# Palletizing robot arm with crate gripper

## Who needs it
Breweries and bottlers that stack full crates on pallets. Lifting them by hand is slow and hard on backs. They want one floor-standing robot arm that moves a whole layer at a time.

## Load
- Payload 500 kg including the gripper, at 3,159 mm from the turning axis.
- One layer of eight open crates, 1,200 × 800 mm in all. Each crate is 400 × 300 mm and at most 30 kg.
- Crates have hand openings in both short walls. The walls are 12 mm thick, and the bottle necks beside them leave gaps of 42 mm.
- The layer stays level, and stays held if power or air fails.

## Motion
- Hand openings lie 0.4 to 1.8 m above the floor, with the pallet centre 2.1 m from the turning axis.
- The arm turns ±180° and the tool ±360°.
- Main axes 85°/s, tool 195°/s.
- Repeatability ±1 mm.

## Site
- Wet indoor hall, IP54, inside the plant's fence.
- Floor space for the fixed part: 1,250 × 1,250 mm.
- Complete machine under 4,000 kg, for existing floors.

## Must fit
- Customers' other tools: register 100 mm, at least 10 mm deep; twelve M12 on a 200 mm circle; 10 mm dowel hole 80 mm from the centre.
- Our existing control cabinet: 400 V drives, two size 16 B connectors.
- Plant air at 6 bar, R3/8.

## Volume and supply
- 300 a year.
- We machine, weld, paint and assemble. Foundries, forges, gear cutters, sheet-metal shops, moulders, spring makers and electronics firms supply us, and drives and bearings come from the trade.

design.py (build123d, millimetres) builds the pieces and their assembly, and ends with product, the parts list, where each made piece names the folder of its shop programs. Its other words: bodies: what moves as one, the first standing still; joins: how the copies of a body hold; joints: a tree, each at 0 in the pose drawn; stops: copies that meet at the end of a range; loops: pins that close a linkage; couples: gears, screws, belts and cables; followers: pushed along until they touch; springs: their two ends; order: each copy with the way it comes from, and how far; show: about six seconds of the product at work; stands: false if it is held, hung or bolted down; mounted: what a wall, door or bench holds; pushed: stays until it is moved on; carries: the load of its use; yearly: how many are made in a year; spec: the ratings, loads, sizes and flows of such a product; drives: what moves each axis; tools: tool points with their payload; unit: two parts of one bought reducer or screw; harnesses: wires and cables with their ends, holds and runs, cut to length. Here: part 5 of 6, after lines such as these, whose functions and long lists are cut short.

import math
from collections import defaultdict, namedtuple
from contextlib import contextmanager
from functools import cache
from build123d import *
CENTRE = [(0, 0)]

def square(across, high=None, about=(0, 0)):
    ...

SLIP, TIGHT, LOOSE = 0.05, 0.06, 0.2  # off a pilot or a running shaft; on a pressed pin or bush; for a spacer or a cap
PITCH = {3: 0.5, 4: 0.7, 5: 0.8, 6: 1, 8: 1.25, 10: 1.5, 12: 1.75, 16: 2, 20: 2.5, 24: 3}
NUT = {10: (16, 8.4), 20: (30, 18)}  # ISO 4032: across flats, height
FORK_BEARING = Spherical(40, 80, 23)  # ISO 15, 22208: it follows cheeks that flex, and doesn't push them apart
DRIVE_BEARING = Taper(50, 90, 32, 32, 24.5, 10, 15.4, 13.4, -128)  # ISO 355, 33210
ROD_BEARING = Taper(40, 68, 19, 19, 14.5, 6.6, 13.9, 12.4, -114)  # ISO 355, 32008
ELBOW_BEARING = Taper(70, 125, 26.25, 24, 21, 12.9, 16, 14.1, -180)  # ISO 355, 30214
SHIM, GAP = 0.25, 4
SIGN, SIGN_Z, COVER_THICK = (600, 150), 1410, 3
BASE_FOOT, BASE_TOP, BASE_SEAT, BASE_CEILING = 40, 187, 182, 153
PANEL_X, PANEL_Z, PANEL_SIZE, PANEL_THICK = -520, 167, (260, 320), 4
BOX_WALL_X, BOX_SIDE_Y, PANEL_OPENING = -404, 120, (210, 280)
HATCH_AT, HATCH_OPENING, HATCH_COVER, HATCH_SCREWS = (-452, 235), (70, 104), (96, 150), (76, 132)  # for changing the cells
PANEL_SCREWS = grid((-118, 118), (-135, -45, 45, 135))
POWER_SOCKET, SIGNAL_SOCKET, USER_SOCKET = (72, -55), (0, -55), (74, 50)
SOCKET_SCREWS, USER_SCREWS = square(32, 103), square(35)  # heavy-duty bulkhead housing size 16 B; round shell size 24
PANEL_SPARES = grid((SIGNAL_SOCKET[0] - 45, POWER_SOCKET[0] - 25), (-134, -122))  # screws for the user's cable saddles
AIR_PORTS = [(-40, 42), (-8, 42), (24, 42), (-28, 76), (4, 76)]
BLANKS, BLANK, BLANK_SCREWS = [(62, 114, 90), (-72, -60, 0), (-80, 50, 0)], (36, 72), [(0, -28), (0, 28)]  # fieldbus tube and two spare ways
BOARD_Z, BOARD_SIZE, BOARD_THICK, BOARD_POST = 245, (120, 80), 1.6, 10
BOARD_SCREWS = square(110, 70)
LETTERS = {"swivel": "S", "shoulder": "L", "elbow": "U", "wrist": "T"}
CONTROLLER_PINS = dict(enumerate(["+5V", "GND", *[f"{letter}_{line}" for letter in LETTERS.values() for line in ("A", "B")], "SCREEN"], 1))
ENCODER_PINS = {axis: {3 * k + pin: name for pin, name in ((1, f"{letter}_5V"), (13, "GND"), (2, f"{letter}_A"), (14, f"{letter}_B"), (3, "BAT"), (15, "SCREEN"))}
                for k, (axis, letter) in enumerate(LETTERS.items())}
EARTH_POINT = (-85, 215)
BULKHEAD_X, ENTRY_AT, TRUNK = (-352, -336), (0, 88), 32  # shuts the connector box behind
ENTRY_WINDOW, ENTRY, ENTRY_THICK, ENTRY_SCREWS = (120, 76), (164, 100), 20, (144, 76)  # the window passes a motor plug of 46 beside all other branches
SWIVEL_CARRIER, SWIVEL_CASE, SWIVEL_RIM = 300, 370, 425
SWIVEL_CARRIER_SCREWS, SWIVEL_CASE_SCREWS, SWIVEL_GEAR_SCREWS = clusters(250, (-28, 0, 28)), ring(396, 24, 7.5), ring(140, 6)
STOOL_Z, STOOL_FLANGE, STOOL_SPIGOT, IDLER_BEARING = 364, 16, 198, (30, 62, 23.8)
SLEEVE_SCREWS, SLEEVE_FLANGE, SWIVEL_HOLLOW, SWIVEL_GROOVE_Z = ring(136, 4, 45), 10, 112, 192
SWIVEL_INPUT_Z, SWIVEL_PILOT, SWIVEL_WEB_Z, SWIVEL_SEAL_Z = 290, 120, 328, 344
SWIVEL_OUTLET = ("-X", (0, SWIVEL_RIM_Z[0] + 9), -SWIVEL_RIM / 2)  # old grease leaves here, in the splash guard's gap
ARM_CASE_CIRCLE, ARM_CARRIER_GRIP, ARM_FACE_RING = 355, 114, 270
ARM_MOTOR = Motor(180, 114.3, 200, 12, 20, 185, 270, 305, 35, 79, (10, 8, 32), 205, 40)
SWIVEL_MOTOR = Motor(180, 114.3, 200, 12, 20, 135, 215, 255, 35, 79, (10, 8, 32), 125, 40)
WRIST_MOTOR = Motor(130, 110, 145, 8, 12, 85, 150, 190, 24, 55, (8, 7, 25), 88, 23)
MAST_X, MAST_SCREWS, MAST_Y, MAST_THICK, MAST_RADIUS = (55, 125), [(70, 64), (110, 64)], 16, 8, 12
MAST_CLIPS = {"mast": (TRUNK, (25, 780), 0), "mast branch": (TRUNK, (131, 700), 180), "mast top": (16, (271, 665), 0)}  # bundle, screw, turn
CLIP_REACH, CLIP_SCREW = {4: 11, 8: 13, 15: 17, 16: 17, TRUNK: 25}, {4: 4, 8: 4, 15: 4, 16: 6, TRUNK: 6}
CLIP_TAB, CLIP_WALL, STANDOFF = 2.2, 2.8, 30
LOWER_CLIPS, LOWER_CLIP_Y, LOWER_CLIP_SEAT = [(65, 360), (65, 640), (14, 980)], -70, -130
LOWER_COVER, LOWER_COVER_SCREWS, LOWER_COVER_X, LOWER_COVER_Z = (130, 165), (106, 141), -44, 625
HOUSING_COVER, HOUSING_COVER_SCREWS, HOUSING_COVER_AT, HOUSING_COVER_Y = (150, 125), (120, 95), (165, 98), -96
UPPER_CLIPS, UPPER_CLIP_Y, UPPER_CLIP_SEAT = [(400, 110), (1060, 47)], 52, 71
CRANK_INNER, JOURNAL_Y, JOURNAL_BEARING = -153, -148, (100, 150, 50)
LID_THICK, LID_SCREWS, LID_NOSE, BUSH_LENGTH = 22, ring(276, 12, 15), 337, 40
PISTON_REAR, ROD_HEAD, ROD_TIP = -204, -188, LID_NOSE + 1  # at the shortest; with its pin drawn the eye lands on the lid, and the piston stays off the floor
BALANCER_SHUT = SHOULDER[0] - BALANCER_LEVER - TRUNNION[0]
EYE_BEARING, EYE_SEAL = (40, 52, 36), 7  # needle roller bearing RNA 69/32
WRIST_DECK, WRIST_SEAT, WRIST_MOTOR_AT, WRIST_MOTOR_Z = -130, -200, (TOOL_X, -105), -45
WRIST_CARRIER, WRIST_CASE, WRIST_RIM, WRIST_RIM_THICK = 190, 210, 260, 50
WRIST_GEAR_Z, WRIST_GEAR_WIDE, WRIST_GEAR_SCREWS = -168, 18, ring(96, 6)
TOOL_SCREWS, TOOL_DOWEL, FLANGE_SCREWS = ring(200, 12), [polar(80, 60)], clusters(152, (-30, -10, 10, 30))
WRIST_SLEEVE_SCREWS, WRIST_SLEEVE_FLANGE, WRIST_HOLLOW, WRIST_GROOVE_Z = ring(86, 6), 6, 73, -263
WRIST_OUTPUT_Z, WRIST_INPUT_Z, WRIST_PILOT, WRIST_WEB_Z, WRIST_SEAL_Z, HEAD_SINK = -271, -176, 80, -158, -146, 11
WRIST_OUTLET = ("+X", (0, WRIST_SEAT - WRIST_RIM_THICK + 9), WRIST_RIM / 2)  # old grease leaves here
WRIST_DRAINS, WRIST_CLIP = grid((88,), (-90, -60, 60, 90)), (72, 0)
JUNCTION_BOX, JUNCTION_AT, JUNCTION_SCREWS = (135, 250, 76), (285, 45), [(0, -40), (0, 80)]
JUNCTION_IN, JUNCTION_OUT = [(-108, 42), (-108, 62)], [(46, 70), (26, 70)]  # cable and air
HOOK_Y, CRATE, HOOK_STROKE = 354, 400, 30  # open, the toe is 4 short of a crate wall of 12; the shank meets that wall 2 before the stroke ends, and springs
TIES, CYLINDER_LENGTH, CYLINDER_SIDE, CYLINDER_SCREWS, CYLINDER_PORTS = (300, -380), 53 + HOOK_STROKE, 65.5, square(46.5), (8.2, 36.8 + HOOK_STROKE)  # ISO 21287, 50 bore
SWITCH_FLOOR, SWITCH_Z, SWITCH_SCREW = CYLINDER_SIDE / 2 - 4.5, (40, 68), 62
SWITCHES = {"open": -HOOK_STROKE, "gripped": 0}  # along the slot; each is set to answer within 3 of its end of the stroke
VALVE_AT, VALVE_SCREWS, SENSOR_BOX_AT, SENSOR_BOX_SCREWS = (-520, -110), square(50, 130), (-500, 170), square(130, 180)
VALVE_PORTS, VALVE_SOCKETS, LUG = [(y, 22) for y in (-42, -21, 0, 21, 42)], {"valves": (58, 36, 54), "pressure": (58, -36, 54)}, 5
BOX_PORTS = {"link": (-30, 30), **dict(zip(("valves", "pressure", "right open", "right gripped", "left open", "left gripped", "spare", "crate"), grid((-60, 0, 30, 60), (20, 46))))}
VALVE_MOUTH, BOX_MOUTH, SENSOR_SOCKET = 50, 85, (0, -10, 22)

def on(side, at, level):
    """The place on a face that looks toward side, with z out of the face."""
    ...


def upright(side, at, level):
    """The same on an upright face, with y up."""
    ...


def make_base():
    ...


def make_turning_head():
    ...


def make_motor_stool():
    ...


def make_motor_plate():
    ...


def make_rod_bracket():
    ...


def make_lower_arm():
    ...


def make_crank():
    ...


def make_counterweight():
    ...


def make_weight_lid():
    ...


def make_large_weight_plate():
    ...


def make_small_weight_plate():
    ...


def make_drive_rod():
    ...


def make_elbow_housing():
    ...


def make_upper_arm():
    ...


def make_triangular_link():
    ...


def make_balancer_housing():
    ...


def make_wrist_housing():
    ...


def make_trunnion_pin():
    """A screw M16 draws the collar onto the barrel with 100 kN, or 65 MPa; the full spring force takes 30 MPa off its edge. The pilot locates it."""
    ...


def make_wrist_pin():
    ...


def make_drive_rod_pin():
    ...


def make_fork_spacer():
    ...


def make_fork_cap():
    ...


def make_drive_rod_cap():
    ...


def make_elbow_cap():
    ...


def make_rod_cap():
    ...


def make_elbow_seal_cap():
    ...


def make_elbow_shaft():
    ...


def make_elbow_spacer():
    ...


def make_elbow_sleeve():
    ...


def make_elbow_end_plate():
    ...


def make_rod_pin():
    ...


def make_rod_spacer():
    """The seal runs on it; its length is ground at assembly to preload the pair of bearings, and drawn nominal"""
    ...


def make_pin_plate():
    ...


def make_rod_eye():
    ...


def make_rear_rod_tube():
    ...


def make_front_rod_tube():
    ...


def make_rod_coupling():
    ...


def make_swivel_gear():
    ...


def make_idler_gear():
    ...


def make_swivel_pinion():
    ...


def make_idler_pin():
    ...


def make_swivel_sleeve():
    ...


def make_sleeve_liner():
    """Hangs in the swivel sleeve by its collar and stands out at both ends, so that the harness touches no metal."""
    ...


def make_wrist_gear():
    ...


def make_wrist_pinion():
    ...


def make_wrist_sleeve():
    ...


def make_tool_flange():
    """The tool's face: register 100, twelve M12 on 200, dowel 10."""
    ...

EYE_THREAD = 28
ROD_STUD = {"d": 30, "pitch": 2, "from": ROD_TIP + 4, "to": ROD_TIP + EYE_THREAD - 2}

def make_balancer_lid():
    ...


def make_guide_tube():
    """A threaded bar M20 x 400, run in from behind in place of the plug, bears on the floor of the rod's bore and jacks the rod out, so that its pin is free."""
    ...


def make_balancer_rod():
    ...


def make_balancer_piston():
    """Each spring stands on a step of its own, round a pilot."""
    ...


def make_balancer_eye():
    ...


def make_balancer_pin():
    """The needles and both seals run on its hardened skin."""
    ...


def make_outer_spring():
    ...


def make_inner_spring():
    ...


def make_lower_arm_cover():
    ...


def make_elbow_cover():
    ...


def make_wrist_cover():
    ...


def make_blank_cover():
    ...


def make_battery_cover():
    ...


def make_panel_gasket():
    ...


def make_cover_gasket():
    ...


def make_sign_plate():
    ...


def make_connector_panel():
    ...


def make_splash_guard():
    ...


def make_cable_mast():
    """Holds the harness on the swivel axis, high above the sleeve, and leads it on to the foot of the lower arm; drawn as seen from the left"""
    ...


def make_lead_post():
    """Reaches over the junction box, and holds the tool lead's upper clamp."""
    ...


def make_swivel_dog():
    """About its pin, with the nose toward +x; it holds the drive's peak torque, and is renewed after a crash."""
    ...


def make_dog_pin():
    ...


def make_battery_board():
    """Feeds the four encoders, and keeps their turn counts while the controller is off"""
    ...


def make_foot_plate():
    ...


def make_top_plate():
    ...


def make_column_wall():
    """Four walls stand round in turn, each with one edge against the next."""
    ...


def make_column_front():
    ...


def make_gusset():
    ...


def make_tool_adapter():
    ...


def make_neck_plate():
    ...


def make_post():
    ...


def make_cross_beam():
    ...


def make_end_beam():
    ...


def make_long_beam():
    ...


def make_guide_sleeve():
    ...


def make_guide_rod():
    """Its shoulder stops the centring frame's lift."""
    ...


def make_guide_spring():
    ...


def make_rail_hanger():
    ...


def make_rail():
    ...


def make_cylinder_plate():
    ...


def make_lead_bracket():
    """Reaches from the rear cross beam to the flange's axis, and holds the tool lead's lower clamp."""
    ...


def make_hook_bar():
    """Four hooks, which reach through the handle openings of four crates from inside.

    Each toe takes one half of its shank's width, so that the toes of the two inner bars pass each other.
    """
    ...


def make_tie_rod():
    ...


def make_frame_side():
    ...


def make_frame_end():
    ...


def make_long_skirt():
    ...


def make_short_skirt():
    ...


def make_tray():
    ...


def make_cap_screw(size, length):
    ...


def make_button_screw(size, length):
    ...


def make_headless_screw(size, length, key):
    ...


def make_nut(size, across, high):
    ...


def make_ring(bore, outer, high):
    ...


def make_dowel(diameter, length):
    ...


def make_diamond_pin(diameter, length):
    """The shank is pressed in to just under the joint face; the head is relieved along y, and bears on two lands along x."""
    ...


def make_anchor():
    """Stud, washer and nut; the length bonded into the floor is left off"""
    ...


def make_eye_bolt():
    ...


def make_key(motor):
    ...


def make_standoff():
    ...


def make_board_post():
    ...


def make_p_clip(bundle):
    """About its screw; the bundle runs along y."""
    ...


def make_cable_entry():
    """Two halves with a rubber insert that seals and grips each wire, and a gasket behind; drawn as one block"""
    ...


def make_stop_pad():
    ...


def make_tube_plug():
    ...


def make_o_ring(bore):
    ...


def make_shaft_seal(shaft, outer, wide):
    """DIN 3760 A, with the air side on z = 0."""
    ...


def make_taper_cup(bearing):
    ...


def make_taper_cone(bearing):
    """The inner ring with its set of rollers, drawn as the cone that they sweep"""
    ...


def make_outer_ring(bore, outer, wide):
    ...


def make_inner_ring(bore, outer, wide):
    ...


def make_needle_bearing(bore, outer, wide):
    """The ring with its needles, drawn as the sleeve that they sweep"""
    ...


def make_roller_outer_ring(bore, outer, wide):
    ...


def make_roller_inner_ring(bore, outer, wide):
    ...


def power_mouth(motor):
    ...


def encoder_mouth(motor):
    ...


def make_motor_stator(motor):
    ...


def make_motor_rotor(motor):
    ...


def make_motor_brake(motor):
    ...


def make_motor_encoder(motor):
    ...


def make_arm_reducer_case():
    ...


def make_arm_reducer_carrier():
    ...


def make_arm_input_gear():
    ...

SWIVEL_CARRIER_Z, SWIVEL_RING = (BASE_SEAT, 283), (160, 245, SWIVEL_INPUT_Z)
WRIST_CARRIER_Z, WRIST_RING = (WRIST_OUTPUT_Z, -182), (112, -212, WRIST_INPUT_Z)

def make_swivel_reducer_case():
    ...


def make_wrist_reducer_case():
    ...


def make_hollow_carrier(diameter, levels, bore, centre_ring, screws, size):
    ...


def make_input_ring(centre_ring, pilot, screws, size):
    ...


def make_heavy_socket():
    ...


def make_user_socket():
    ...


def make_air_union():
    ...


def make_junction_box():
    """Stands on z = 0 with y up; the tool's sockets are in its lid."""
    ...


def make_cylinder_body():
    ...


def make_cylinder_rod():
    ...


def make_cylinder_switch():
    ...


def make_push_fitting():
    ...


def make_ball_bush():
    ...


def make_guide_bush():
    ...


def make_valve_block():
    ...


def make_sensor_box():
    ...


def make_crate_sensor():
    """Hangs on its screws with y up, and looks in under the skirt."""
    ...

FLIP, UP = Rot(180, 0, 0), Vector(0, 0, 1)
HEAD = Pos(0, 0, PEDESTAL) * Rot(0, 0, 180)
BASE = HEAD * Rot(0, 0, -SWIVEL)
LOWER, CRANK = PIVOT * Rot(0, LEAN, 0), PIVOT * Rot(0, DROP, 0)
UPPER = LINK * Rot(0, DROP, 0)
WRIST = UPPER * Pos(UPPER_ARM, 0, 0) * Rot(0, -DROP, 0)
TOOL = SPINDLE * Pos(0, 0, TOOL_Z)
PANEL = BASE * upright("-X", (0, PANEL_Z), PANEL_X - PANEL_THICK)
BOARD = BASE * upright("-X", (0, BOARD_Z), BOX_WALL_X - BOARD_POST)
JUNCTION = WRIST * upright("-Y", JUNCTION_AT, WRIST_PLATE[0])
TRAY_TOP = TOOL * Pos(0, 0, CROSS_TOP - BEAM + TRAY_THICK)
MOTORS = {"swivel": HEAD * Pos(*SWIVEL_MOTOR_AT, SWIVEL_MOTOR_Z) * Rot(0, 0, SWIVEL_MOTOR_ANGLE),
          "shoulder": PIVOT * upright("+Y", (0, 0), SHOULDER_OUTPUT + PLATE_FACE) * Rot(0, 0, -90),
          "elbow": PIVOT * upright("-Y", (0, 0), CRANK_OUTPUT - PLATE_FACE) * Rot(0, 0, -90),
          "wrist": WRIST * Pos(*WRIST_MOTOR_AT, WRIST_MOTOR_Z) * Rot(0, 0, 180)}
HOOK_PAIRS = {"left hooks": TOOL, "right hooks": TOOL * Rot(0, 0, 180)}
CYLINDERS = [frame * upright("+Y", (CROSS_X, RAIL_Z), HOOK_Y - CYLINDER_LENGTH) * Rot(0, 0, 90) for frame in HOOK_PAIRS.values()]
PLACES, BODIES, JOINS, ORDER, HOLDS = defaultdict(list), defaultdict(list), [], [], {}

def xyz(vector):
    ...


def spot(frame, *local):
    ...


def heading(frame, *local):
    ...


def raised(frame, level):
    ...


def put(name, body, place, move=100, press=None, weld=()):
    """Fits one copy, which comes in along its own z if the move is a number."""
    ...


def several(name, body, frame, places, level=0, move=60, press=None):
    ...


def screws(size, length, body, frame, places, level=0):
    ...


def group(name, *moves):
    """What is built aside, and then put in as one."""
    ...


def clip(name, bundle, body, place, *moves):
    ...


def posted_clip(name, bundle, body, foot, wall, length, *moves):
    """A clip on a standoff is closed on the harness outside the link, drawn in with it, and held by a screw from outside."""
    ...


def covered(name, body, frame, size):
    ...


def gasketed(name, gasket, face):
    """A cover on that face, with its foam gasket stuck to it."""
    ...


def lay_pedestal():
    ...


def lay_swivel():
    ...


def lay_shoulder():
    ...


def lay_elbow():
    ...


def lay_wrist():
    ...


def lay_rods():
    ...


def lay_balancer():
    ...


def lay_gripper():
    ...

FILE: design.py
def lay_harness():
    """The harness comes with its plugs on and tested, and is drawn in from the base; its clamps and the links' covers follow."""
    for name, level in (("Earth lock washer", 0), ("Earth screw", 0.7)):
        put(name, "base", raised(BASE * upright("-X", EARTH_POINT, BOX_WALL_X), level), 130)
    wall = BASE * on("-X", ENTRY_AT, BULKHEAD_X[0])
    HOLDS["base"] = {"by": put("Cable entry", "base", wall, 180), "at": spot(wall, 0, 0, ENTRY_THICK / 2), "along": xyz(heading(wall))}
    HOLDS["base"]["after"] = screws(6, 30, "base", wall, square(*ENTRY_SCREWS), ENTRY_THICK)[0]
    from_above = [heading(HEAD, 75, -2, 0), UP * 900]
    for name, (bundle, at, turn) in MAST_CLIPS.items():
        HOLDS[name]["after"] = clip(name, bundle, "head", HEAD * upright("-Y", at, MAST_Y) * Rot(0, 0, turn), *from_above * (name == "mast"))
    for name, at in zip(("lower arm foot", "lower arm middle", "lower arm top"), LOWER_CLIPS):
        posted_clip(name, 16, "lower arm", LOWER * upright("+Y", at, LOWER_CLIP_Y), LOWER_CLIP_Y - LOWER_CLIP_SEAT, 70,
                    heading(LOWER, 0, 20, 0), heading(LOWER, 0, 0, 850 - at[1]), heading(LOWER, 150, 0, 0))
    ways_out = ([(-235, 0, 0), (0, -200, 0)], [(270, 0, -35), (0, 0, 200)])  # by the elbow's hatch, and by the slot in the nose
    for name, at, out in zip(("upper arm root", "upper arm nose"), UPPER_CLIPS, ways_out):
        posted_clip(name, 16, "upper arm", UPPER * upright("-Y", at, UPPER_CLIP_Y) * Rot(0, 0, 90), UPPER_CLIP_SEAT - UPPER_CLIP_Y, 30,
                    *[heading(UPPER, *move) for move in [(0, -15, 0), *out]])
    HOLDS["wrist"]["after"] = clip("wrist", 16, "wrist", WRIST * Pos(*WRIST_CLIP, WRIST_DECK) * Rot(0, 0, -90))
    covered("Lower arm cover", "lower arm", LOWER * upright("-X", (0, LOWER_COVER_Z), LOWER_COVER_X), LOWER_COVER_SCREWS)
    covered("Elbow cover", "upper arm", UPPER * upright("-Y", HOUSING_COVER_AT, HOUSING_COVER_Y), HOUSING_COVER_SCREWS)

def lay_panel():
    several("Board post", "base", BOARD, BOARD_SCREWS, -BOARD_POST, 130)
    put("Battery board", "base", BOARD, 130)
    screws(3, 6, "base", BOARD, BOARD_SCREWS, BOARD_THICK)
    with group("connector panel", heading(PANEL) * 60):
        gasketed("Connector panel", "Panel gasket", raised(PANEL, -PANEL_THICK))
        for name, at, bolts in (("Power socket", POWER_SOCKET, SOCKET_SCREWS), ("Signal socket", SIGNAL_SOCKET, SOCKET_SCREWS), ("User socket", USER_SOCKET, USER_SCREWS)):
            put(name, "base", PANEL * Pos(*at), 30)
            screws(4, 10, "base", PANEL * Pos(*at), bolts, 4)
        for x, y, turn in BLANKS:
            put("Blank cover", "base", PANEL * Pos(x, y) * Rot(0, 0, turn), 30)
            screws(4, 10, "base", PANEL * Pos(x, y) * Rot(0, 0, turn), BLANK_SCREWS, COVER_THICK)
        screws(4, 8, "base", PANEL, PANEL_SPARES)
        several("Air union", "base", PANEL, AIR_PORTS, 0, 35)
        several("Lock nut", "base", PANEL, AIR_PORTS, -PANEL_THICK - 5, -30)
        several("Air plug", "base", PANEL, AIR_PORTS[1:], 14, 15)  # the four spare lines have no hose in the arm
    screws(6, 12, "base", PANEL, PANEL_SCREWS)
    hatch = BASE * upright("+Y", HATCH_AT, BOX_SIDE_Y)
    with group("battery cover", heading(hatch) * 30):
        gasketed("Battery cover", "Cover gasket", hatch)
    several("Button screw M6x10", "base", hatch, square(*HATCH_SCREWS), COVER_THICK, 15)


for lay in (lay_pedestal, lay_swivel, lay_shoulder, lay_balancer, lay_elbow, lay_wrist, lay_rods, lay_gripper, lay_harness, lay_panel):
    lay()


def placed(name, piece):
    return [place * piece for place in PLACES[name]]


if __name__ == "__main__":
    assembly = Compound(children=[
        *placed("Foot plate", make_foot_plate()),  # Foot plate
        *placed("Column front", make_column_front()),  # Column front
        *placed("Column wall", make_column_wall()),  # Column wall
        *placed("Gusset", make_gusset()),  # Gusset
        *placed("Top plate", make_top_plate()),  # Top plate
        *placed("Anchor", make_anchor()),  # Anchor
        *placed("Dowel 20x60", make_dowel(20, 60)),  # Dowel 20x60
        *placed("Sign plate", make_sign_plate()),  # Sign plate
        *placed("Button screw M6x12", make_button_screw(6, 12)),  # Button screw M6x12
        *placed("Base", make_base()),  # Base
        *placed("Splash guard", make_splash_guard()),  # Splash guard
        *placed("Turning head", make_turning_head()),  # Turning head
        *placed("Seal 100x120", make_shaft_seal(100, 120, 12)),  # Seal 100x120
        *placed("Swivel reducer case", make_swivel_reducer_case()),  # Swivel reducer case
        *placed("Swivel reducer carrier", make_hollow_carrier(SWIVEL_CARRIER, SWIVEL_CARRIER_Z, SWIVEL_HOLLOW, SWIVEL_RING, SWIVEL_CARRIER_SCREWS, 20)),  # Swivel reducer carrier
        *placed("Swivel reducer input", make_input_ring(SWIVEL_RING, SWIVEL_PILOT, SWIVEL_GEAR_SCREWS, 8)),  # Swivel reducer input
        *placed("O-ring 365x3", make_o_ring(365)),  # O-ring 365x3
        *placed("Swivel gear", make_swivel_gear()),  # Swivel gear
        *placed("Screw M8x55", make_cap_screw(8, 55)),  # Screw M8x55
        *placed("Screw M12x55", make_cap_screw(12, 55)),  # Screw M12x55
        *placed("Screw M20x60", make_cap_screw(20, 60)),  # Screw M20x60
        *placed("Swivel sleeve", make_swivel_sleeve()),  # Swivel sleeve
        *placed("Sleeve liner", make_sleeve_liner()),  # Sleeve liner
        *placed("O-ring 107x3", make_o_ring(107)),  # O-ring 107x3
        *placed("Screw M8x25", make_cap_screw(8, 25)),  # Screw M8x25
        *placed("Washer M20", make_ring(21, 37, 3)),  # Washer M20
        *placed("Screw M20x70", make_cap_screw(20, 70)),  # Screw M20x70
        *placed("Dowel 8x28", make_dowel(8, 28)),  # Dowel 8x28
        *placed("Motor stool", make_motor_stool()),  # Motor stool
        *placed("Seal 50x72", make_shaft_seal(50, 72, 8)),  # Seal 50x72
        *placed("Bearing 61910 outer ring", make_outer_ring(50, 72, 12)),  # Bearing 61910 outer ring
        *placed("Bearing 61910 inner ring", make_inner_ring(50, 72, 12)),  # Bearing 61910 inner ring
        *placed("Idler gear", make_idler_gear()),  # Idler gear
        *placed("Bearing 3206 outer ring", make_outer_ring(*IDLER_BEARING)),  # Bearing 3206 outer ring
        *placed("Bearing 3206 inner ring", make_inner_ring(*IDLER_BEARING)),  # Bearing 3206 inner ring
        *placed("Idler pin", make_idler_pin()),  # Idler pin
        *placed("Screw M10x35", make_cap_screw(10, 35)),  # Screw M10x35
        *placed("Swivel motor stator", make_motor_stator(SWIVEL_MOTOR)),  # Swivel motor stator
        *placed("Swivel motor brake", make_motor_brake(SWIVEL_MOTOR)),  # Swivel motor brake
        *placed("Swivel motor encoder", make_motor_encoder(SWIVEL_MOTOR)),  # Swivel motor encoder
        *placed("Swivel motor rotor", make_motor_rotor(SWIVEL_MOTOR)),  # Swivel motor rotor
        *placed("Key 10x8x32", make_key(ARM_MOTOR)),  # Key 10x8x32
        *placed("Swivel pinion", make_swivel_pinion()),  # Swivel pinion
        *placed("Screw M8x70", make_cap_screw(8, 70)),  # Screw M8x70
        *placed("Screw M12x40", make_cap_screw(12, 40)),  # Screw M12x40
        *placed("Grease plug", make_headless_screw(10, 8, 5)),  # Grease plug
        *placed("Swivel dog", make_swivel_dog()),  # Swivel dog
        *placed("Dog pin", make_dog_pin()),  # Dog pin
        *placed("Screw M10x40", make_cap_screw(10, 40)),  # Screw M10x40
        *placed("Cable mast", make_cable_mast()),  # Cable mast
        *placed("Screw M6x16", make_cap_screw(6, 16)),  # Screw M6x16
        *placed("P-clip 32", make_p_clip(TRUNK)),  # P-clip 32
        *placed("Screw M6x12", make_cap_screw(6, 12)),  # Screw M6x12
        *placed("P-clip 16", make_p_clip(16)),  # P-clip 16
        *placed("Eye bolt", make_eye_bolt()),  # Eye bolt
        *placed("Standoff", make_standoff()),  # Standoff
        *placed("Cable entry", make_cable_entry()),  # Cable entry
        *placed("Lower arm", make_lower_arm()),  # Lower arm
        *placed("Stop pad", make_stop_pad()),  # Stop pad
        *placed("Screw M6x70", make_cap_screw(6, 70)),  # Screw M6x70
        *placed("Lower arm cover", make_lower_arm_cover()),  # Lower arm cover
        *placed("Crank", make_crank()),  # Crank
        *placed("Bearing 24020 outer ring", make_roller_outer_ring(*JOURNAL_BEARING)),  # Bearing 24020 outer ring
        *placed("Bearing 24020 inner ring", make_roller_inner_ring(*JOURNAL_BEARING)),  # Bearing 24020 inner ring
        *placed("Arm reducer case", make_arm_reducer_case()),  # Arm reducer case
        *placed("Arm reducer carrier", make_arm_reducer_carrier()),  # Arm reducer carrier
        *placed("Screw M16x140", make_cap_screw(16, 140)),  # Screw M16x140
        *placed("O-ring 270x3", make_o_ring(ARM_FACE_RING)),  # O-ring 270x3
        *placed("O-ring 280x3", make_o_ring(280)),  # O-ring 280x3
        *placed("Motor plate", make_motor_plate()),  # Motor plate
        *placed("Screw M12x60", make_cap_screw(12, 60)),  # Screw M12x60
        *placed("Arm motor stator", make_motor_stator(ARM_MOTOR)),  # Arm motor stator
        *placed("Arm motor brake", make_motor_brake(ARM_MOTOR)),  # Arm motor brake
        *placed("Arm motor encoder", make_motor_encoder(ARM_MOTOR)),  # Arm motor encoder
        *placed("Arm motor rotor", make_motor_rotor(ARM_MOTOR)),  # Arm motor rotor
        *placed("Arm reducer input", make_arm_input_gear()),  # Arm reducer input
        *placed("Balancer housing", make_balancer_housing()),  # Balancer housing
        *placed("Guide tube", make_guide_tube()),  # Guide tube
        *placed("Screw M8x30", make_cap_screw(8, 30)),  # Screw M8x30
        *placed("Balancer rod", make_balancer_rod()),  # Balancer rod
        *placed("Bush 40x44", make_ring(40, 44 + TIGHT, BUSH_LENGTH)),  # Bush 40x44
        *placed("Balancer piston", make_balancer_piston()),  # Balancer piston
        *placed("Inner spring", make_inner_spring()),  # Inner spring
        *placed("Outer spring", make_outer_spring()),  # Outer spring
        *placed("Balancer lid", make_balancer_lid()),  # Balancer lid
        *placed("Bush 60x65", make_ring(60, 65 + TIGHT, BUSH_LENGTH)),  # Bush 60x65
        *placed("Balancer eye", make_balancer_eye()),  # Balancer eye
        *placed("Needle bearing", make_needle_bearing(*EYE_BEARING)),  # Needle bearing
        *placed("Seal 40x52", make_shaft_seal(*EYE_BEARING[:2], EYE_SEAL)),  # Seal 40x52
        *placed("Set screw M20x20", make_headless_screw(20, 20, 10)),  # Set screw M20x20
        *placed("Set screw M8x16", make_headless_screw(8, 16, 4)),  # Set screw M8x16
        *placed("Trunnion pin", make_trunnion_pin()),  # Trunnion pin
        *placed("Screw M16x45", make_cap_screw(16, 45)),  # Screw M16x45
        *placed("Seal 60x80", make_shaft_seal(60, 80, 8)),  # Seal 60x80
        *placed("Bearing 22208 outer ring", make_roller_outer_ring(*FORK_BEARING)),  # Bearing 22208 outer ring
        *placed("Bearing 22208 inner ring", make_roller_inner_ring(*FORK_BEARING)),  # Bearing 22208 inner ring
        *placed("Shim 63x80", make_ring(63, 80 - LOOSE, SHIM)),  # Shim 63x80
        *placed("Fork cap", make_fork_cap()),  # Fork cap
        *placed("Balancer pin", make_balancer_pin()),  # Balancer pin
        *placed("Elbow housing", make_elbow_housing()),  # Elbow housing
        *placed("Elbow cover", make_elbow_cover()),  # Elbow cover
        *placed("Dowel 10x24", make_dowel(10, 24)),  # Dowel 10x24
        *placed("Diamond pin", make_diamond_pin(10, 24)),  # Diamond pin
        *placed("Upper arm", make_upper_arm()),  # Upper arm
        *placed("Screw M6x30", make_cap_screw(6, 30)),  # Screw M6x30
        *placed("Washer M12", make_ring(13, 24, 2.5)),  # Washer M12
        *placed("Screw M12x45", make_cap_screw(12, 45)),  # Screw M12x45
        *placed("Elbow shaft", make_elbow_shaft()),  # Elbow shaft
        *placed("Elbow spacer", make_elbow_spacer()),  # Elbow spacer
        *placed("Seal 90x125", make_shaft_seal(90, 125, 12)),  # Seal 90x125
        *placed("Bearing 30214 outer ring", make_taper_cup(ELBOW_BEARING)),  # Bearing 30214 outer ring
        *placed("Bearing 30214 inner ring", make_taper_cone(ELBOW_BEARING)),  # Bearing 30214 inner ring
        *placed("Shim 100x125", make_ring(100, 125 - LOOSE, SHIM)),  # Shim 100x125
        *placed("Elbow cap", make_elbow_cap()),  # Elbow cap
        *placed("Elbow seal cap", make_elbow_seal_cap()),  # Elbow seal cap
        *placed("Seal 80x100", make_shaft_seal(80, 100, 10)),  # Seal 80x100
        *placed("Elbow sleeve", make_elbow_sleeve()),  # Elbow sleeve
        *placed("Triangular link", make_triangular_link()),  # Triangular link
        *placed("Shim 56x68", make_ring(56, 68 - LOOSE, SHIM)),  # Shim 56x68
        *placed("Elbow end plate", make_elbow_end_plate()),  # Elbow end plate
        *placed("Drive rod", make_drive_rod()),  # Drive rod
        *placed("Drive rod pin", make_drive_rod_pin()),  # Drive rod pin
        *placed("Fork spacer", make_fork_spacer()),  # Fork spacer
        *placed("Seal 65x90", make_shaft_seal(65, 90, 10)),  # Seal 65x90
        *placed("Bearing 33210 outer ring", make_taper_cup(DRIVE_BEARING)),  # Bearing 33210 outer ring
        *placed("Bearing 33210 inner ring", make_taper_cone(DRIVE_BEARING)),  # Bearing 33210 inner ring
        *placed("Shim 70x90", make_ring(70, 90 - LOOSE, SHIM)),  # Shim 70x90
        *placed("Drive rod cap", make_drive_rod_cap()),  # Drive rod cap
        *placed("Counterweight", make_counterweight()),  # Counterweight
        *placed("Weight lid", make_weight_lid()),  # Weight lid
        *placed("Large weight plate", make_large_weight_plate()),  # Large weight plate
        *placed("Small weight plate", make_small_weight_plate()),  # Small weight plate
        *placed("Screw M10x30", make_cap_screw(10, 30)),  # Screw M10x30
        *placed("Screw M20x80", make_cap_screw(20, 80)),  # Screw M20x80
        *placed("Wrist housing", make_wrist_housing()),  # Wrist housing
        *placed("Wrist reducer case", make_wrist_reducer_case()),  # Wrist reducer case
        *placed("Wrist reducer carrier", make_hollow_carrier(WRIST_CARRIER, WRIST_CARRIER_Z, WRIST_HOLLOW, WRIST_RING, FLANGE_SCREWS, 10)),  # Wrist reducer carrier
        *placed("Wrist reducer input", make_input_ring(WRIST_RING, WRIST_PILOT, WRIST_GEAR_SCREWS, 6)),  # Wrist reducer input
        *placed("O-ring 205x3", make_o_ring(205)),  # O-ring 205x3
        *placed("Wrist gear", make_wrist_gear()),  # Wrist gear
        *placed("Screw M10x60", make_cap_screw(10, 60)),  # Screw M10x60
        *placed("Tool flange", make_tool_flange()),  # Tool flange
        *placed("Wrist sleeve", make_wrist_sleeve()),  # Wrist sleeve
        *placed("O-ring 68x3", make_o_ring(68)),  # O-ring 68x3
        *placed("Screw M5x12", make_cap_screw(5, 12)),  # Screw M5x12
        *placed("Junction box", make_junction_box()),  # Junction box
        *placed("Lead post", make_lead_post()),  # Lead post
        *placed("Wrist motor stator", make_motor_stator(WRIST_MOTOR)),  # Wrist motor stator
        *placed("Wrist motor brake", make_motor_brake(WRIST_MOTOR)),  # Wrist motor brake
        *placed("Wrist motor encoder", make_motor_encoder(WRIST_MOTOR)),  # Wrist motor encoder
        *placed("Wrist motor rotor", make_motor_rotor(WRIST_MOTOR)),  # Wrist motor rotor
        *placed("Key 8x7x25", make_key(WRIST_MOTOR)),  # Key 8x7x25
        *placed("Wrist pinion", make_wrist_pinion()),  # Wrist pinion
        *placed("Wrist cover", make_wrist_cover()),  # Wrist cover
        *placed("Wrist pin", make_wrist_pin()),  # Wrist pin
        *placed("Dowel 10x50", make_dowel(10, 50)),  # Dowel 10x50
        *placed("Dowel 16x40", make_dowel(16, 40)),  # Dowel 16x40
        *placed("Rod bracket", make_rod_bracket()),  # Rod bracket
        *placed("Screw M16x50", make_cap_screw(16, 50)),  # Screw M16x50
        *placed("Bearing 32008 outer ring", make_taper_cup(ROD_BEARING)),  # Bearing 32008 outer ring
        *placed("Bearing 32008 inner ring", make_taper_cone(ROD_BEARING)),  # Bearing 32008 inner ring
        *placed("Seal 50x68", make_shaft_seal(50, 68, 8)),  # Seal 50x68
        *placed("Rod spacer", make_rod_spacer()),  # Rod spacer
        *placed("Rear rod tube", make_rear_rod_tube()),  # Rear rod tube
        *placed("Rod eye", make_rod_eye()),  # Rod eye
        *placed("Rod pin", make_rod_pin()),  # Rod pin
        *placed("Pin plate", make_pin_plate()),  # Pin plate
        *placed("Screw M12x30", make_cap_screw(12, 30)),  # Screw M12x30
        *placed("Rod cap", make_rod_cap()),  # Rod cap
        *placed("Screw M6x20", make_cap_screw(6, 20)),  # Screw M6x20
        *placed("Rod coupling", make_rod_coupling()),  # Rod coupling
        *placed("Front rod tube", make_front_rod_tube()),  # Front rod tube
        *placed("Screw M10x50", make_cap_screw(10, 50)),  # Screw M10x50
        *placed("Nut M10", make_nut(10, *NUT[10])),  # Nut M10
        *placed("Long beam", make_long_beam()),  # Long beam
        *placed("Cross beam", make_cross_beam()),  # Cross beam
        *placed("End beam", make_end_beam()),  # End beam
        *placed("Post", make_post()),  # Post
        *placed("Neck plate", make_neck_plate()),  # Neck plate
        *placed("Tray", make_tray()),  # Tray
        *placed("Lead bracket", make_lead_bracket()),  # Lead bracket
        *placed("Guide sleeve", make_guide_sleeve()),  # Guide sleeve
        *placed("Rail hanger", make_rail_hanger()),  # Rail hanger
        *placed("Cylinder plate", make_cylinder_plate()),  # Cylinder plate
        *placed("Guide bush", make_guide_bush()),  # Guide bush
        *placed("Tube plug", make_tube_plug()),  # Tube plug
        *placed("P-clip 8", make_p_clip(8)),  # P-clip 8
        *placed("Screw M4x8", make_cap_screw(4, 8)),  # Screw M4x8
        *placed("P-clip 4", make_p_clip(4)),  # P-clip 4
        *placed("P-clip 15", make_p_clip(15)),  # P-clip 15
        *placed("Hook bar", make_hook_bar()),  # Hook bar
        *placed("Ball bush", make_ball_bush()),  # Ball bush
        *placed("Tie rod", make_tie_rod()),  # Tie rod
        *placed("Screw M10x20", make_cap_screw(10, 20)),  # Screw M10x20
        *placed("Rail", make_rail()),  # Rail
        *placed("Cylinder body", make_cylinder_body()),  # Cylinder body
        *placed("Cylinder rod", make_cylinder_rod()),  # Cylinder rod
        *placed("Cylinder switch", make_cylinder_switch()),  # Cylinder switch
        *placed("Set screw M3x8", make_headless_screw(3, 8, 1.5)),  # Set screw M3x8
        *placed("Push-in fitting", make_push_fitting()),  # Push-in fitting
        *placed("Frame side", make_frame_side()),  # Frame side
        *placed("Frame end", make_frame_end()),  # Frame end
        *placed("Guide rod", make_guide_rod()),  # Guide rod
        *placed("Guide spring", make_guide_spring()),  # Guide spring
        *placed("Long skirt", make_long_skirt()),  # Long skirt
        *placed("Button screw M4x8", make_button_screw(4, 8)),  # Button screw M4x8
        *placed("Short skirt", make_short_skirt()),  # Short skirt
        *placed("Crate sensor", make_crate_sensor()),  # Crate sensor
        *placed("Screw M4x10", make_cap_screw(4, 10)),  # Screw M4x10
        *placed("Valve block", make_valve_block()),  # Valve block
        *placed("Screw M5x10", make_cap_screw(5, 10)),  # Screw M5x10
        *placed("Sensor box", make_sensor_box()),  # Sensor box
        *placed("Tool adapter", make_tool_adapter()),  # Tool adapter
        *placed("Earth lock washer", make_ring(6.4, 11, 0.7)),  # Earth lock washer
        *placed("Earth screw", make_cap_screw(6, 12)),  # Earth screw
        *placed("Board post", make_board_post()),  # Board post
        *placed("Battery board", make_battery_board()),  # Battery board
        *placed("Screw M3x6", make_cap_screw(3, 6)),  # Screw M3x6
        *placed("Connector panel", make_connector_panel()),  # Connector panel
        *placed("Panel gasket", make_panel_gasket()),  # Panel gasket
        *placed("Power socket", make_heavy_socket()),  # Power socket
        *placed("Signal socket", make_heavy_socket()),  # Signal socket
        *placed("User socket", make_user_socket()),  # User socket
        *placed("Blank cover", make_blank_cover()),  # Blank cover
        *placed("Air union", make_air_union()),  # Air union
        *placed("Lock nut", make_nut(20, 24, 5)),  # Lock nut
        *placed("Air plug", make_headless_screw(16.66, 10, 8)),  # Air plug
        *placed("Battery cover", make_battery_cover()),  # Battery cover
        *placed("Cover gasket", make_cover_gasket()),  # Cover gasket
        *placed("Button screw M6x10", make_button_screw(6, 10)),  # Button screw M6x10
    ])


# ---------------------------------------------------------------- Product

BLUE, RED, BLACK = "#1f4fb4 paint", "#a51c30 paint", "black paint"
S235, S355, C45, ALLOY, CASE, STAINLESS, ALUMINIUM = ("mild steel S235", "structural steel S355", "steel C45", "alloy steel 42CrMo4", "case-hardening steel 16MnCr5",
                                                      "stainless steel 304", "aluminium 6061-T6")
MADE = [
    ("ductile iron", BLUE, ["Base", "Turning head", "Motor stool", "Motor plate", "Rod bracket", "Lower arm", "Drive rod", "Elbow housing", "Triangular link", "Balancer housing"]),
    ("ductile iron EN-GJS-900-8", BLUE, ["Crank"]),  # austempered at the foundry, which is no step of its route
    ("cast iron", BLUE, ["Counterweight"]),
    ("aluminium A356", BLUE, ["Upper arm", "Wrist housing"]),  # treated to T6 at the foundry, which is no step of their routes
    (ALLOY, "ground steel", ["Trunnion pin", "Wrist pin", "Drive rod pin", "Rod pin", "Elbow shaft", "Idler pin", "Dog pin"]),
    (C45, "ground steel", ["Fork spacer", "Rod spacer", "Elbow spacer", "Elbow sleeve", "Balancer rod", "Guide rod"]),
    ("hardened shaft steel", "ground steel", ["Rail"]),
    (C45, "bright steel", ["Tool flange", "Balancer piston"]),
    (C45, BLUE, ["Fork cap", "Drive rod cap", "Elbow cap", "Elbow seal cap", "Rod cap", "Balancer lid", "Balancer eye", "Guide tube"]),
    (CASE, "ground steel", ["Swivel gear", "Idler gear", "Swivel pinion", "Wrist gear", "Wrist pinion", "Balancer pin"]),
    (S355, BLUE, ["Rod eye", "Rod coupling", "Rear rod tube", "Front rod tube", "Swivel dog"]),
    (S235, BLUE, ["Lower arm cover", "Elbow cover", "Wrist cover", "Blank cover", "Battery cover", "Connector panel", "Cable mast", "Weight lid", "Large weight plate", "Small weight plate"]),
    (S355, "#2c2c2e paint", ["Hook bar"]),
    (S235, "zinc steel", ["Pin plate", "Elbow end plate"]),
    (S235, RED, ["Foot plate", "Top plate", "Column wall", "Column front", "Gusset", "Neck plate", "Post", "Cross beam", "End beam", "Long beam", "Guide sleeve", "Rail hanger", "Cylinder plate",
                 "Tray", "Lead bracket", "Frame side", "Frame end"]),
    (STAINLESS, "stainless steel", ["Splash guard", "Tie rod", "Long skirt", "Short skirt"]),
    (ALUMINIUM, "aluminium", ["Swivel sleeve", "Wrist sleeve", "Tool adapter", "Lead post"]),
    ("aluminium 5052-H32", "white paint", ["Sign plate"]),
    ("spring steel", "blackened steel", ["Outer spring", "Inner spring"]),  # hot-coiled bar; they are also hardened, pre-set, shot-peened, and ground at their closed ends
    ("spring steel", RED, ["Guide spring"]),
    ("PA6", "black plastic", ["Sleeve liner"]),
    ("foam", "black rubber", ["Panel gasket", "Cover gasket"]),
    ("FR4", "green plastic", ["Battery board"]),
]


def thread(male, diameter, start, end, pitch=0):
    return {"male": male, "d": diameter, "pitch": pitch or PITCH[diameter], "from": xyz(start), "to": xyz(end)}


def male(diameter, start, end, pitch=0):
    return [thread(True, diameter, (0, 0, start), (0, 0, end), pitch)]


def female(diameter, start, end, places=CENTRE, pitch=0):
    return [thread(False, diameter, (*at, start), (*at, end), pitch) for at in places]


def outlet_thread(outlet):
    return [thread(False, 10, spot(on(*outlet)), spot(on(*outlet), 0, 0, -11), 1)]


def bought(name, material, finish, grams, threaded=None):
    return {"bought": name, "material": material, "finish": finish, "grams": grams, **({"threads": threaded} if threaded else {})}


def motor_pieces(name, motor, rating, kilos):
    sold = f"AC servo motor 400 V {rating}, 1500 rpm rated, 3000 rpm at most, with 24 V spring brake and absolute encoder"
    return {f"{name} motor stator": bought(sold, "steel", BLACK, 560 * kilos), f"{name} motor brake": bought(sold, "steel", BLACK, 170 * kilos),
            f"{name} motor encoder": bought(sold, "aluminium", BLACK, 20 * kilos),
            f"{name} motor rotor": bought(sold, "steel", "ground steel", 250 * kilos, female(8, -motor.shaft_length, 22 - motor.shaft_length))}


ARM_REDUCER = "two-stage cycloidal reducer with input gear, 7000 N m rated, 35000 N m momentary, 210:1"
# Full reach and load tilt the swivel with 22,000 N m at rest, which ball races of this size bear only standing still
SWIVEL_REDUCER = "hollow cycloidal reducer, 3900 N m, 34.6:1, built with taper roller main bearings for 40000 N m of tilt, 80000 N m momentary"
WRIST_REDUCER = "hollow cycloidal reducer, 980 N m, 36.75:1"
AIR_CYLINDER = f"double-acting air cylinder ISO 21287, bore 50, stroke {HOOK_STROKE}, 6 bar"
BEARINGS = {"22208": ("spherical roller bearing 22208, 40 x 80 x 23, static rating 90 kN", 200, 320), "32008": ("taper roller bearing 32008, 40 x 68 x 19", 89, 181),
            "30214": ("taper roller bearing 30214, 70 x 125 x 26.25", 412, 838), "33210": ("taper roller bearing 33210, 50 x 90 x 32, static rating 160 kN", 290, 570),
            "24020": ("sealed spherical roller bearing 24020-2RS, 100 x 150 x 50, static rating 415 kN", 1200, 1950),
            "61910": ("ball bearing 61910, 50 x 72 x 12", 60, 75), "3206": ("double-row ball bearing 3206, 30 x 62 x 23.8", 130, 160)}

PIECES = {
    **{name: {"folder": name.lower().replace(" ", "_"), "material": material, "finish": finish} for material, finish, names in MADE for name in names},
    **motor_pieces("Arm", ARM_MOTOR, "7.5 kW, 48 N m, peak 119 N m", 40),
    **motor_pieces("Swivel", SWIVEL_MOTOR, "3.7 kW, 23.5 N m, peak 59 N m", 30),
    **motor_pieces("Wrist", WRIST_MOTOR, "1.8 kW, 11.5 N m, peak 29 N m", 11),
    "Arm reducer case": bought(ARM_REDUCER, "steel", "blackened steel", 22000),
    "Arm reducer carrier": bought(ARM_REDUCER, "steel", "blackened steel", 56000),
    "Arm reducer input": bought(ARM_REDUCER, "steel", "ground steel", 900),
    "Swivel reducer case": bought(SWIVEL_REDUCER, "steel", BLUE, 34000, outlet_thread(SWIVEL_OUTLET)),
    "Swivel reducer carrier": bought(SWIVEL_REDUCER, "steel", "blackened steel", 43000, female(20, BASE_SEAT, BASE_SEAT + 38, SWIVEL_CARRIER_SCREWS)),
    "Swivel reducer input": bought(SWIVEL_REDUCER, "steel", "ground steel", 3800, female(8, SWIVEL_INPUT_Z, SWIVEL_INPUT_Z - 20, SWIVEL_GEAR_SCREWS)),
    "Wrist reducer case": bought(WRIST_REDUCER, "steel", BLUE, 8500, outlet_thread(WRIST_OUTLET)),
    "Wrist reducer carrier": bought(WRIST_REDUCER, "steel", "blackened steel", 12000, female(10, WRIST_OUTPUT_Z, WRIST_OUTPUT_Z + 20, FLANGE_SCREWS)),
    "Wrist reducer input": bought(WRIST_REDUCER, "steel", "ground steel", 1500, female(6, WRIST_INPUT_Z, WRIST_INPUT_Z - 15, WRIST_GEAR_SCREWS)),
    **{f"Bearing {size} {which} ring": bought(sold, "bearing steel 100Cr6", "ground steel", grams) for size, (sold, *masses) in BEARINGS.items() for which, grams in zip(("outer", "inner"), masses)},
    **{f"Seal {shaft}x{outer}": bought(f"rotary shaft seal {shaft} x {outer} x {wide}, type A, nbr", "rubber", "black rubber", grams)
       for shaft, outer, wide, grams in ((40, 52, EYE_SEAL, 14), (50, 68, 8, 31), (50, 72, 8, 37), (60, 80, 8, 39), (65, 90, 10, 60), (80, 100, 10, 62), (90, 125, 12, 130), (100, 120, 12, 91))},
    **{f"Shim {bore}x{outer}": bought(f"shim ring {bore} x {outer} x {SHIM}, steel", "steel", "bright steel", grams) for bore, outer, grams in ((56, 68, 2), (63, 80, 4), (70, 90, 5), (100, 125, 9))},
    # Cap screws of M8 and over are class 12.9; all screws and set screws go in with thread locker, which is no piece
    **{name: {"bought": name.replace(kind, standard)} for kind, standard in (("Screw", "ISO4762"), ("Button screw", "ISO7380"), ("Set screw", "ISO4026"), ("Dowel", "ISO2338"), ("Nut", "ISO4032"),
                                                                            ("Washer", "ISO7089"), ("O-ring", "ORING")) for name in PLACES if name.startswith(kind)},
    "Earth screw": {"bought": "ISO4762 M6x12"},
    "Earth lock washer": bought("serrated lock washer DIN6798 A6.4, under the earth lug", "steel", "zinc steel", 0.35),
    "Diamond pin": bought("diamond locating pin, head 9.96, shank 12 u6, 24 long, hardened steel", "steel", "ground steel", 15),
    "Key 10x8x32": bought("parallel key DIN6885 A 10 x 8 x 32, steel C45", C45, "bright steel", 19),
    "Key 8x7x25": bought("parallel key DIN6885 A 8 x 7 x 25, steel C45", C45, "bright steel", 10),
    "Needle bearing": bought("needle roller bearing RNA69/32 without inner ring, 40 x 52 x 36, with grease groove, 47 kN, static 90 kN", "bearing steel 100Cr6", "ground steel", 160),
    "Bush 40x44": bought("wrapped composite bush 40 x 44 x 40", "steel with bronze and PTFE lining", "tin-plated steel", 79),
    "Bush 60x65": bought("wrapped composite bush 60 x 65 x 40", "steel with bronze and PTFE lining", "tin-plated steel", 147),
    "Guide bush": bought("flanged sintered bush 25 x 32 x 25, flange 39 x 3.5", "sintered bronze", "bronze", 60),
    "Ball bush": bought("flanged linear ball bush 25 x 40 x 59, 980 N", "bearing steel 100Cr6", "ground steel", 340),
    "Grease plug": bought("taper screw plug DIN906 M10x1, steel, hexagon socket 5", S235, "blackened steel", 4, male(10, 0, -8, 1)),
    "Air plug": bought("taper screw plug DIN906 R3/8, steel, hexagon socket 8", S235, "blackened steel", 13, male(16.66, 0, -10, 1.337)),
    "Eye bolt": bought("eye bolt DIN580 M20, 1200 kg, steel C15E, zinc-plated", "steel", "zinc steel", 419, male(20, 0, -30)),
    "Anchor": bought("bonded floor anchor M20 with nut and washer", "steel", "zinc steel", 240),
    "Stop pad": bought("polyurethane stop buffer 40 x 20, stud M10", "rubber", "black rubber", 60, male(10, 0, -14)),
    "Standoff": bought("brass hexagon pillar 30 long, tapped M6 at both ends", "brass", "brass", 17, female(6, 0, 13) + female(6, STANDOFF, STANDOFF - 13)),
    "Board post": bought("brass board pillar 10 long, stud and thread M3", "brass", "brass", 2, male(3, 0, -6) + female(3, BOARD_POST, 4)),
    **{f"P-clip {bundle}": bought(f"rubber-lined steel cable clamp {bundle} mm, for M{CLIP_SCREW[bundle]}", "steel", "zinc steel", grams) for bundle, grams in ((4, 6), (8, 8), (15, 12), (16, 13), (TRUNK, 24))},
    "Cable entry": bought(f"split cable entry gland {ENTRY[0]} x {ENTRY[1]}, IP65, with multi-hole rubber insert and gasket", "PA6", "black plastic", 320),
    "Tube plug": bought("tube end plug 80 x 80 x 4", "HDPE", "#a51c30 plastic", 35),
    "Power socket": bought("heavy-duty bulkhead socket size 16 B, 500 V, 16 x 40 A + 8 x 10 A + earth", "aluminium", "light grey paint", 320),
    "Signal socket": bought("heavy-duty bulkhead socket size 16 B, 40 x 10 A", "aluminium", "light grey paint", 260),
    "User socket": bought("round panel socket with cap, shell size 24, 24 pins", "aluminium", "dark grey paint", 90),
    "Air union": bought("bulkhead air union Rc3/8 to 6 mm tube, M20x1.5", "brass", "nickel", 60, male(20, 0, -10, 1.5) + female(16.66, 14, 2, pitch=1.337)),
    "Lock nut": bought("bulkhead lock nut M20x1.5, 24 across flats, 5 high", "brass", "nickel", 8, female(20, 0, 5, pitch=1.5)),
    "Junction box": bought("wrist junction box IP65, with user terminals, M12 sockets and air unions", "aluminium", "light grey paint", 1800, female(6, 0, 14, JUNCTION_SCREWS)),
    "Cylinder body": bought(AIR_CYLINDER, "aluminium", "aluminium", 593,
                            female(8, 0, 16, CYLINDER_SCREWS) + [thread(False, 9.73, (0, -CYLINDER_SIDE / 2, z), (0, 7.5 - CYLINDER_SIDE / 2, z), 0.907) for z in CYLINDER_PORTS]),
    "Cylinder rod": bought(AIR_CYLINDER, "stainless steel", "stainless steel", 94, female(10, CYLINDER_LENGTH, CYLINDER_LENGTH - 16)),
    "Cylinder switch": bought("magnetic cylinder sensor 24 V PNP, with lead out of its top", "PA6", "black plastic", 10,
                              [thread(False, 3, (0, SWITCH_FLOOR + 10, SWITCH_SCREW), (0, SWITCH_FLOOR + 0.1, SWITCH_SCREW))]),
    "Push-in fitting": bought("push-in pneumatic fitting G1/8, 6 mm tube, straight, 10 bar", "brass", "nickel", 14, male(9.73, 0, -6, 0.907)),
    "Valve block": bought("valve terminal 24 V, two 5/2 valves that stay as last switched, with check valve and pressure switch", "aluminium", "grey paint", 1100),
    "Sensor box": bought("IO-Link sensor and valve box 24 V, IP65, M12 link and eight M12 ports with signals on pins 4 and 2", "PC", "#e4e4dc plastic", 750),
    "Crate sensor": bought("photoelectric crate sensor 24 V PNP, in guard housing", "PA6", "#e8702a plastic", 240),
}
for size in ("M6x20", "M8x25", "M10x30", "M10x40", "M10x50", "M12x45", "M12x60", "M16x50", "M20x80"):  # painted with the arm
    PIECES[f"Screw {size}"]["finish"] = BLUE
PIECES["Washer M12"]["finish"] = BLUE
PIECES["Balancer rod"]["threads"] = male(ROD_STUD["d"], ROD_STUD["from"], ROD_STUD["to"], ROD_STUD["pitch"])

PIECES["Balancer eye"]["threads"] = [thread(False, ROD_STUD["d"], (ROD_TIP - BALANCER_SHUT, 0, 0), (ROD_TIP - BALANCER_SHUT + EYE_THREAD, 0, 0), ROD_STUD["pitch"])]

ACROSS = xyz(heading(HEAD, 0, 1, 0))


def hinge(name, parent, child, frame, axis=ACROSS, limits=None, drawn=0, **more):
    return {"name": name, "type": "hinge", "on": parent, "moves": child, "at": spot(frame), "axis": xyz(axis), **({"range": [end - drawn for end in limits]} if limits else {}), **more}


def slide(name, parent, child, frame, limits):
    return {"name": name, "type": "slide", "on": parent, "moves": child, "at": spot(frame), "axis": xyz(heading(frame)), "range": limits}


def drive(joint, name, copy, rated, peak, speed):
    return {"joint": joint, "by": [f"{name} motor stator-{copy}", f"{name} motor rotor-{copy}"], "rated": rated, "peak": peak, "speed": speed, "brake": True}


def hooks(out):
    return dict.fromkeys(HOOK_PAIRS, out)


# ---------------------------------------------------------------- Wiring, inside
# The controller's cabinet feeds everything through the base's panel; its stop circuit cuts the drives, which lets the spring brakes close.
#   400 V three-phase, one fused servo drive for each motor; at the joints' rated torque swivel 12 A, shoulder and elbow 20 A each, wrist 5.4 A; power socket, arm harness.
#   24 V from the brake relays: 1 A for each large motor, 0.5 A for the wrist; power socket, arm harness.
#   5 V, 0.6 A, and one data pair for each encoder: signal socket, signal lead, battery board, arm harness. The board adds 3.6 V for the turn counts.
#   24 V, 1 A, and IO-Link for the gripper: pins 12 to 15 of the cabinet's signal connector, a branch of the signal cable, user socket, arm harness, junction box, tool lead, sensor box; from there, each on its own port, the valves,
#   the pressure switch, the crate sensor and the four cylinder switches.
#   Screens: each encoder cable's drain wire has a pin of its own; the board joins them, earths them through a post, and passes them to the signal socket.
#   The user cable's screen is clamped in both plugs' shells. Brake wires are insulated like the phases beside them.
#   Air, 6 bar: air union, arm harness, junction box, tool lead, valve block, hoses, cylinders.

def points(frame, *places):
    return [spot(frame, *place) for place in places]


def end(copy, by, frame, at, out, **more):
    return {"on": copy, "by": by, "at": spot(frame, *at), "out": xyz(heading(frame, *out)), **more}


def branch(frame, at, along, **more):
    return {"at": spot(frame, *at), "along": xyz(heading(frame, *along).normalized()), **more}


def clips(*names):
    return {name: HOLDS[name] for name in names}


def conduit(bore, *via):
    return {"via": list(via), "cover": f"conduit {bore}"}


def sleeved(*via):
    return {"via": list(via), "cover": "sleeve"}


def cable(kind, diameter, start, finish, cores, supply=None):
    """Cores are (net, pin, pin, amps), in the colours of DIN 47100; supply is the section of a heavier first pair."""
    colours = (*(f"{colour} {supply} mm2" if supply else colour for colour in ("white", "brown")), "green", "yellow", "grey", "pink", "blue", "red", "black", "violet", "grey-pink")
    return {"kind": kind, "d": diameter, "from": start, "to": finish, "cores": [[net, str(a), str(b), colour, amps] for (net, a, b, amps), colour in zip(cores, colours)]}


def hose(start, finish, diameter=6, bore=4):
    return {"kind": f"PU hose {diameter}x{bore}", "d": diameter, "from": start, "to": finish}


def panel_end(socket, by, at, depth, **more):
    return end("Connector panel-1", by, PANEL, (*at, -depth), DOWN, drawn=f"{socket} socket-1", **more)


def box_end(port):
    return end("Sensor box-1", "M12 4", TRAY_TOP * Pos(*SENSOR_BOX_AT), (BOX_MOUTH, *BOX_PORTS[port]), AHEAD, keyed="numbered sleeve")


def valve_end(port):
    return end("Valve block-1", "fitting", TRAY_TOP * Pos(*VALVE_AT), (VALVE_MOUTH, *VALVE_PORTS[port]), AHEAD)


def sensor_cable(port, sensor, net):
    return cable("3x0.14 robot cable", 3.5, port, sensor, [("+24V", 1, 1, 0.05), ("0V", 3, 3, 0.05), (net, 4, 4, 0.01)])


def valve_block_lead(name, port, lengths, lead):
    """From a port of the sensor box, through a clip on the tray, to its socket on the valve block."""
    socket = end("Valve block-1", "M12 4", TRAY_TOP * Pos(*VALVE_AT), VALVE_SOCKETS[port], AHEAD, keyed="numbered sleeve")
    return {"name": name, "ends": {"box": box_end(port), "block": socket}, "holds": clips(f"tray, {port}"), "runs": [["box", lengths[0], f"tray, {port}", lengths[1], "block"]], "cables": [lead]}


def switch_leads(side, k, *via):
    """The leads of one cylinder's two switches run together, and each has a port of its own."""
    ends = {}
    for copy, (state, shift) in enumerate(SWITCHES.items(), 2 * k + 1):
        ends[state] = end(f"Cylinder switch-{copy}", "lead", CYLINDERS[k], (0, SWITCH_FLOOR + 10, SWITCH_Z[0] + shift + 5), LEFT)
        ends[f"{state} input"] = box_end(f"{side} {state}")
    holds = {**clips(*[hold for hold in via if isinstance(hold, str)]), "cylinder": branch(HOOK_PAIRS[f"{side} hooks"], (255, 245, -412), (0, -4, 1)),
             "window": branch(TOOL, (-300, SENSOR_BOX_AT[1] + BOX_PORTS[f"{side} open"][0], -275), (-1, 0, 1))}
    return {"name": f"{side.title()} switch lead", "ends": ends, "holds": holds,
            "runs": [["open", 60, "cylinder", *via, "window", 85, "open input"], ["gripped", 90, "cylinder"], ["window", 95, "gripped input"]],
            "cables": [sensor_cable(f"{state} input", state, state.upper()) for state in SWITCHES]}


AHEAD, BACK, LEFT, DOWN = (1, 0, 0), (-1, 0, 0), (0, 1, 0), (0, 0, -1)
# Motor, copy, sizes, mm2, amps of a phase and of the brake
SERVOS = {"swivel": ("Swivel", 1, SWIVEL_MOTOR, 4, 12, 1), "shoulder": ("Arm", 1, ARM_MOTOR, 6, 20, 1), "elbow": ("Arm", 2, ARM_MOTOR, 6, 20, 1), "wrist": ("Wrist", 1, WRIST_MOTOR, 1.5, 5.4, 0.5)}
ENCODER_SUPPLY = {"wrist": 0.34}  # mm2 of the 5 V pair on the long run
MOTOR_ENDS, MOTOR_WIRES, ENCODER_CABLES = {}, [], []
for k, (axis, (name, copy, motor, section, amps, brake)) in enumerate(SERVOS.items()):
    MOTOR_ENDS[f"{axis} motor"] = end(f"{name} motor brake-{copy}", f"M{motor.plug} 6", MOTORS[axis], power_mouth(motor), DOWN)
    MOTOR_ENDS[f"{axis} encoder"] = end(f"{name} motor encoder-{copy}", "M17 6", MOTORS[axis], encoder_mouth(motor), DOWN)
    leads = [*[(phase, f"{section} mm2 flex 600 V {colour}", amps) for phase, colour in zip("UVW", ("brown", "black", "grey"))], ("PE", f"{section} mm2 flex 600 V green-yellow", 0),
             ("BRAKE+", "0.5 mm2 flex 600 V red", brake), ("BRAKE-", "0.5 mm2 flex 600 V blue", brake)]
    MOTOR_WIRES += [[lead if lead == "PE" else f"{LETTERS[axis]}_{lead}", f"power.{6 * k + pin}", f"{axis} motor.{pin}", *wire] for pin, (lead, *wire) in enumerate(leads, 1)]
    cores, supply = [(net, pin, far, 0.15) for far, (pin, net) in enumerate(ENCODER_PINS[axis].items(), 1)], ENCODER_SUPPLY.get(axis)
    ENCODER_CABLES.append(cable("6x0.14 screened twisted-pair robot cable", 5.5 if supply else 5, "board", f"{axis} encoder", cores, supply))
TOOL_LINES = [("+24V", 1, 1, 0.5), ("VALVE+24V", 2, 2, 0.5), ("0V", 3, 3, 1), ("LINK", 4, 4, 0.1)]

HARNESSES = [
    {"name": "Arm", "after": "Earth screw-1",
     "ends": {"power": panel_end("Power", "heavy-duty 25", POWER_SOCKET, 16, amps=40, mm2=6), "user": end("User socket-1", "M23 8", PANEL, (*USER_SOCKET, -18), DOWN, exit=list(DOWN)),
              "air": end("Air union-1", "fitting", PANEL, (*AIR_PORTS[0], -26), DOWN), "board": {"board": "Battery board-1", "ref": "J2", "after": "Screw M3x6-1"},
              "earth": end("Earth screw-1", "ring M6", BASE, (BOX_WALL_X - 0.7, *EARTH_POINT), DOWN, row=xyz(heading(BASE, *BACK))), **MOTOR_ENDS,
              "box": end("Junction box-1", "M12 8", JUNCTION, (-JUNCTION_BOX[0] / 2 - 10, *JUNCTION_IN[0]), BACK),
              "box air": end("Junction box-1", "fitting", JUNCTION, (-JUNCTION_BOX[0] / 2 - 10, *JUNCTION_IN[1]), BACK)},
     "holds": {**clips("base", *MAST_CLIPS, "lower arm foot", "lower arm middle", "lower arm top", "upper arm root", "upper arm nose", "wrist"), "right": branch(HEAD, (165, -345, 562), (0, -2, -1)),
               "swivel": branch(HEAD, (0, -440, 530), BACK), "shoulder": branch(HEAD, (265, 470, 565), UP), "elbow": branch(HEAD, (272, -445, 575), UP)},
     "runs": [sleeved("power", 206, "base"),
              ["power", 185, *points(BASE, (-440, -85, 125)), "earth"],
              ["user", 215, *points(BASE, (-445, -35, 112)), "base"],
              ["air", 235, *points(BASE, (-468, 55, 170), (-450, 35, 100)), "base"],
              ["board", 155, *points(BASE, (-428, -15, 135)), "base"],
              # The wires lie unbound in a closed protective sleeve, and share the swivel's twist over 640 along its axis
              sleeved("base", 1040, *points(BASE, (-230, 0, 72), (-90, 0, 52), (0, 0, 135), (0, 0, 370)), *points(HEAD, (0, -3, 650)), "mast"),
              sleeved("mast", 330, *points(HEAD, (78, -3, 868), (156, -3, 780)), "mast branch"),
              conduit(17, "mast branch", 665, *points(HEAD, (165, 45, 590), (165, 150, 570), (165, 270, 585), (190, 390, 520), (240, 450, 490)), "shoulder"),
              conduit(23, "mast branch", 415, *points(HEAD, (162, -70, 595), (165, -270, 585)), "right"),
              conduit(17, "right", 275, *points(HEAD, (225, -430, 495)), "elbow"),
              conduit(17, "right", 225, *points(HEAD, (110, -425, 545)), "swivel"),
              sleeved("swivel", 125, "swivel motor"), ["swivel", 200, *points(HEAD, (-32, -455, 600)), "swivel encoder"],
              sleeved("shoulder", 132, "shoulder motor"), ["shoulder", 225, "shoulder encoder"],
              sleeved("elbow", 120, "elbow motor"), ["elbow", 215, "elbow encoder"],
              sleeved("mast branch", 230, *points(HEAD, (205, 0, 592)), "mast top", 625, *points(HEAD, (238, -5, 830)), *points(LOWER, (30, -20, 120)), "lower arm foot", 283, "lower arm middle", 348, "lower arm top",
                      715, *points(LOWER, (50, -20, 1120)), *points(UPPER, (85, 0, 20), (130, 0, 130), (260, 8, 115)), "upper arm root",
                      670, *points(UPPER, (720, 12, 65)), "upper arm nose", 530, *points(UPPER, (1280, 12, 0)), *points(WRIST, (-20, 16, -70)), "wrist"),
              sleeved("wrist", 220, *points(WRIST, (145, -50, -85)), "wrist motor"), ["wrist", 315, *points(WRIST, (135, -70, -100), (155, -135, -20)), "wrist encoder"],
              ["wrist", 145, "box"], ["wrist", 165, "box air"]],
     "wires": [*MOTOR_WIRES, ["PE", "power.25", "earth.1", "6 mm2 flex 600 V green-yellow"]],
     "cables": [*ENCODER_CABLES, cable("8x0.25 screened robot cable", 6.8, "user", "box", TOOL_LINES + [(f"SPARE{pin}", pin, pin, 0.1) for pin in range(5, 9)]), hose("air", "box air")]},
    {"name": "Signal lead", "after": "Screw M3x6-1",
     "ends": {"signal": panel_end("Signal", "heavy-duty 40", SIGNAL_SOCKET, 16, amps=10), "board": {"board": "Battery board-1", "ref": "J1"}},
     "runs": [["signal", 175, "board"]],
     "cables": [cable("12x0.14 screened twisted-pair cable", 6.3, "signal", "board", [(net, pin, pin, 0.6 if pin < 3 else 0.05) for pin, net in CONTROLLER_PINS.items()])]},
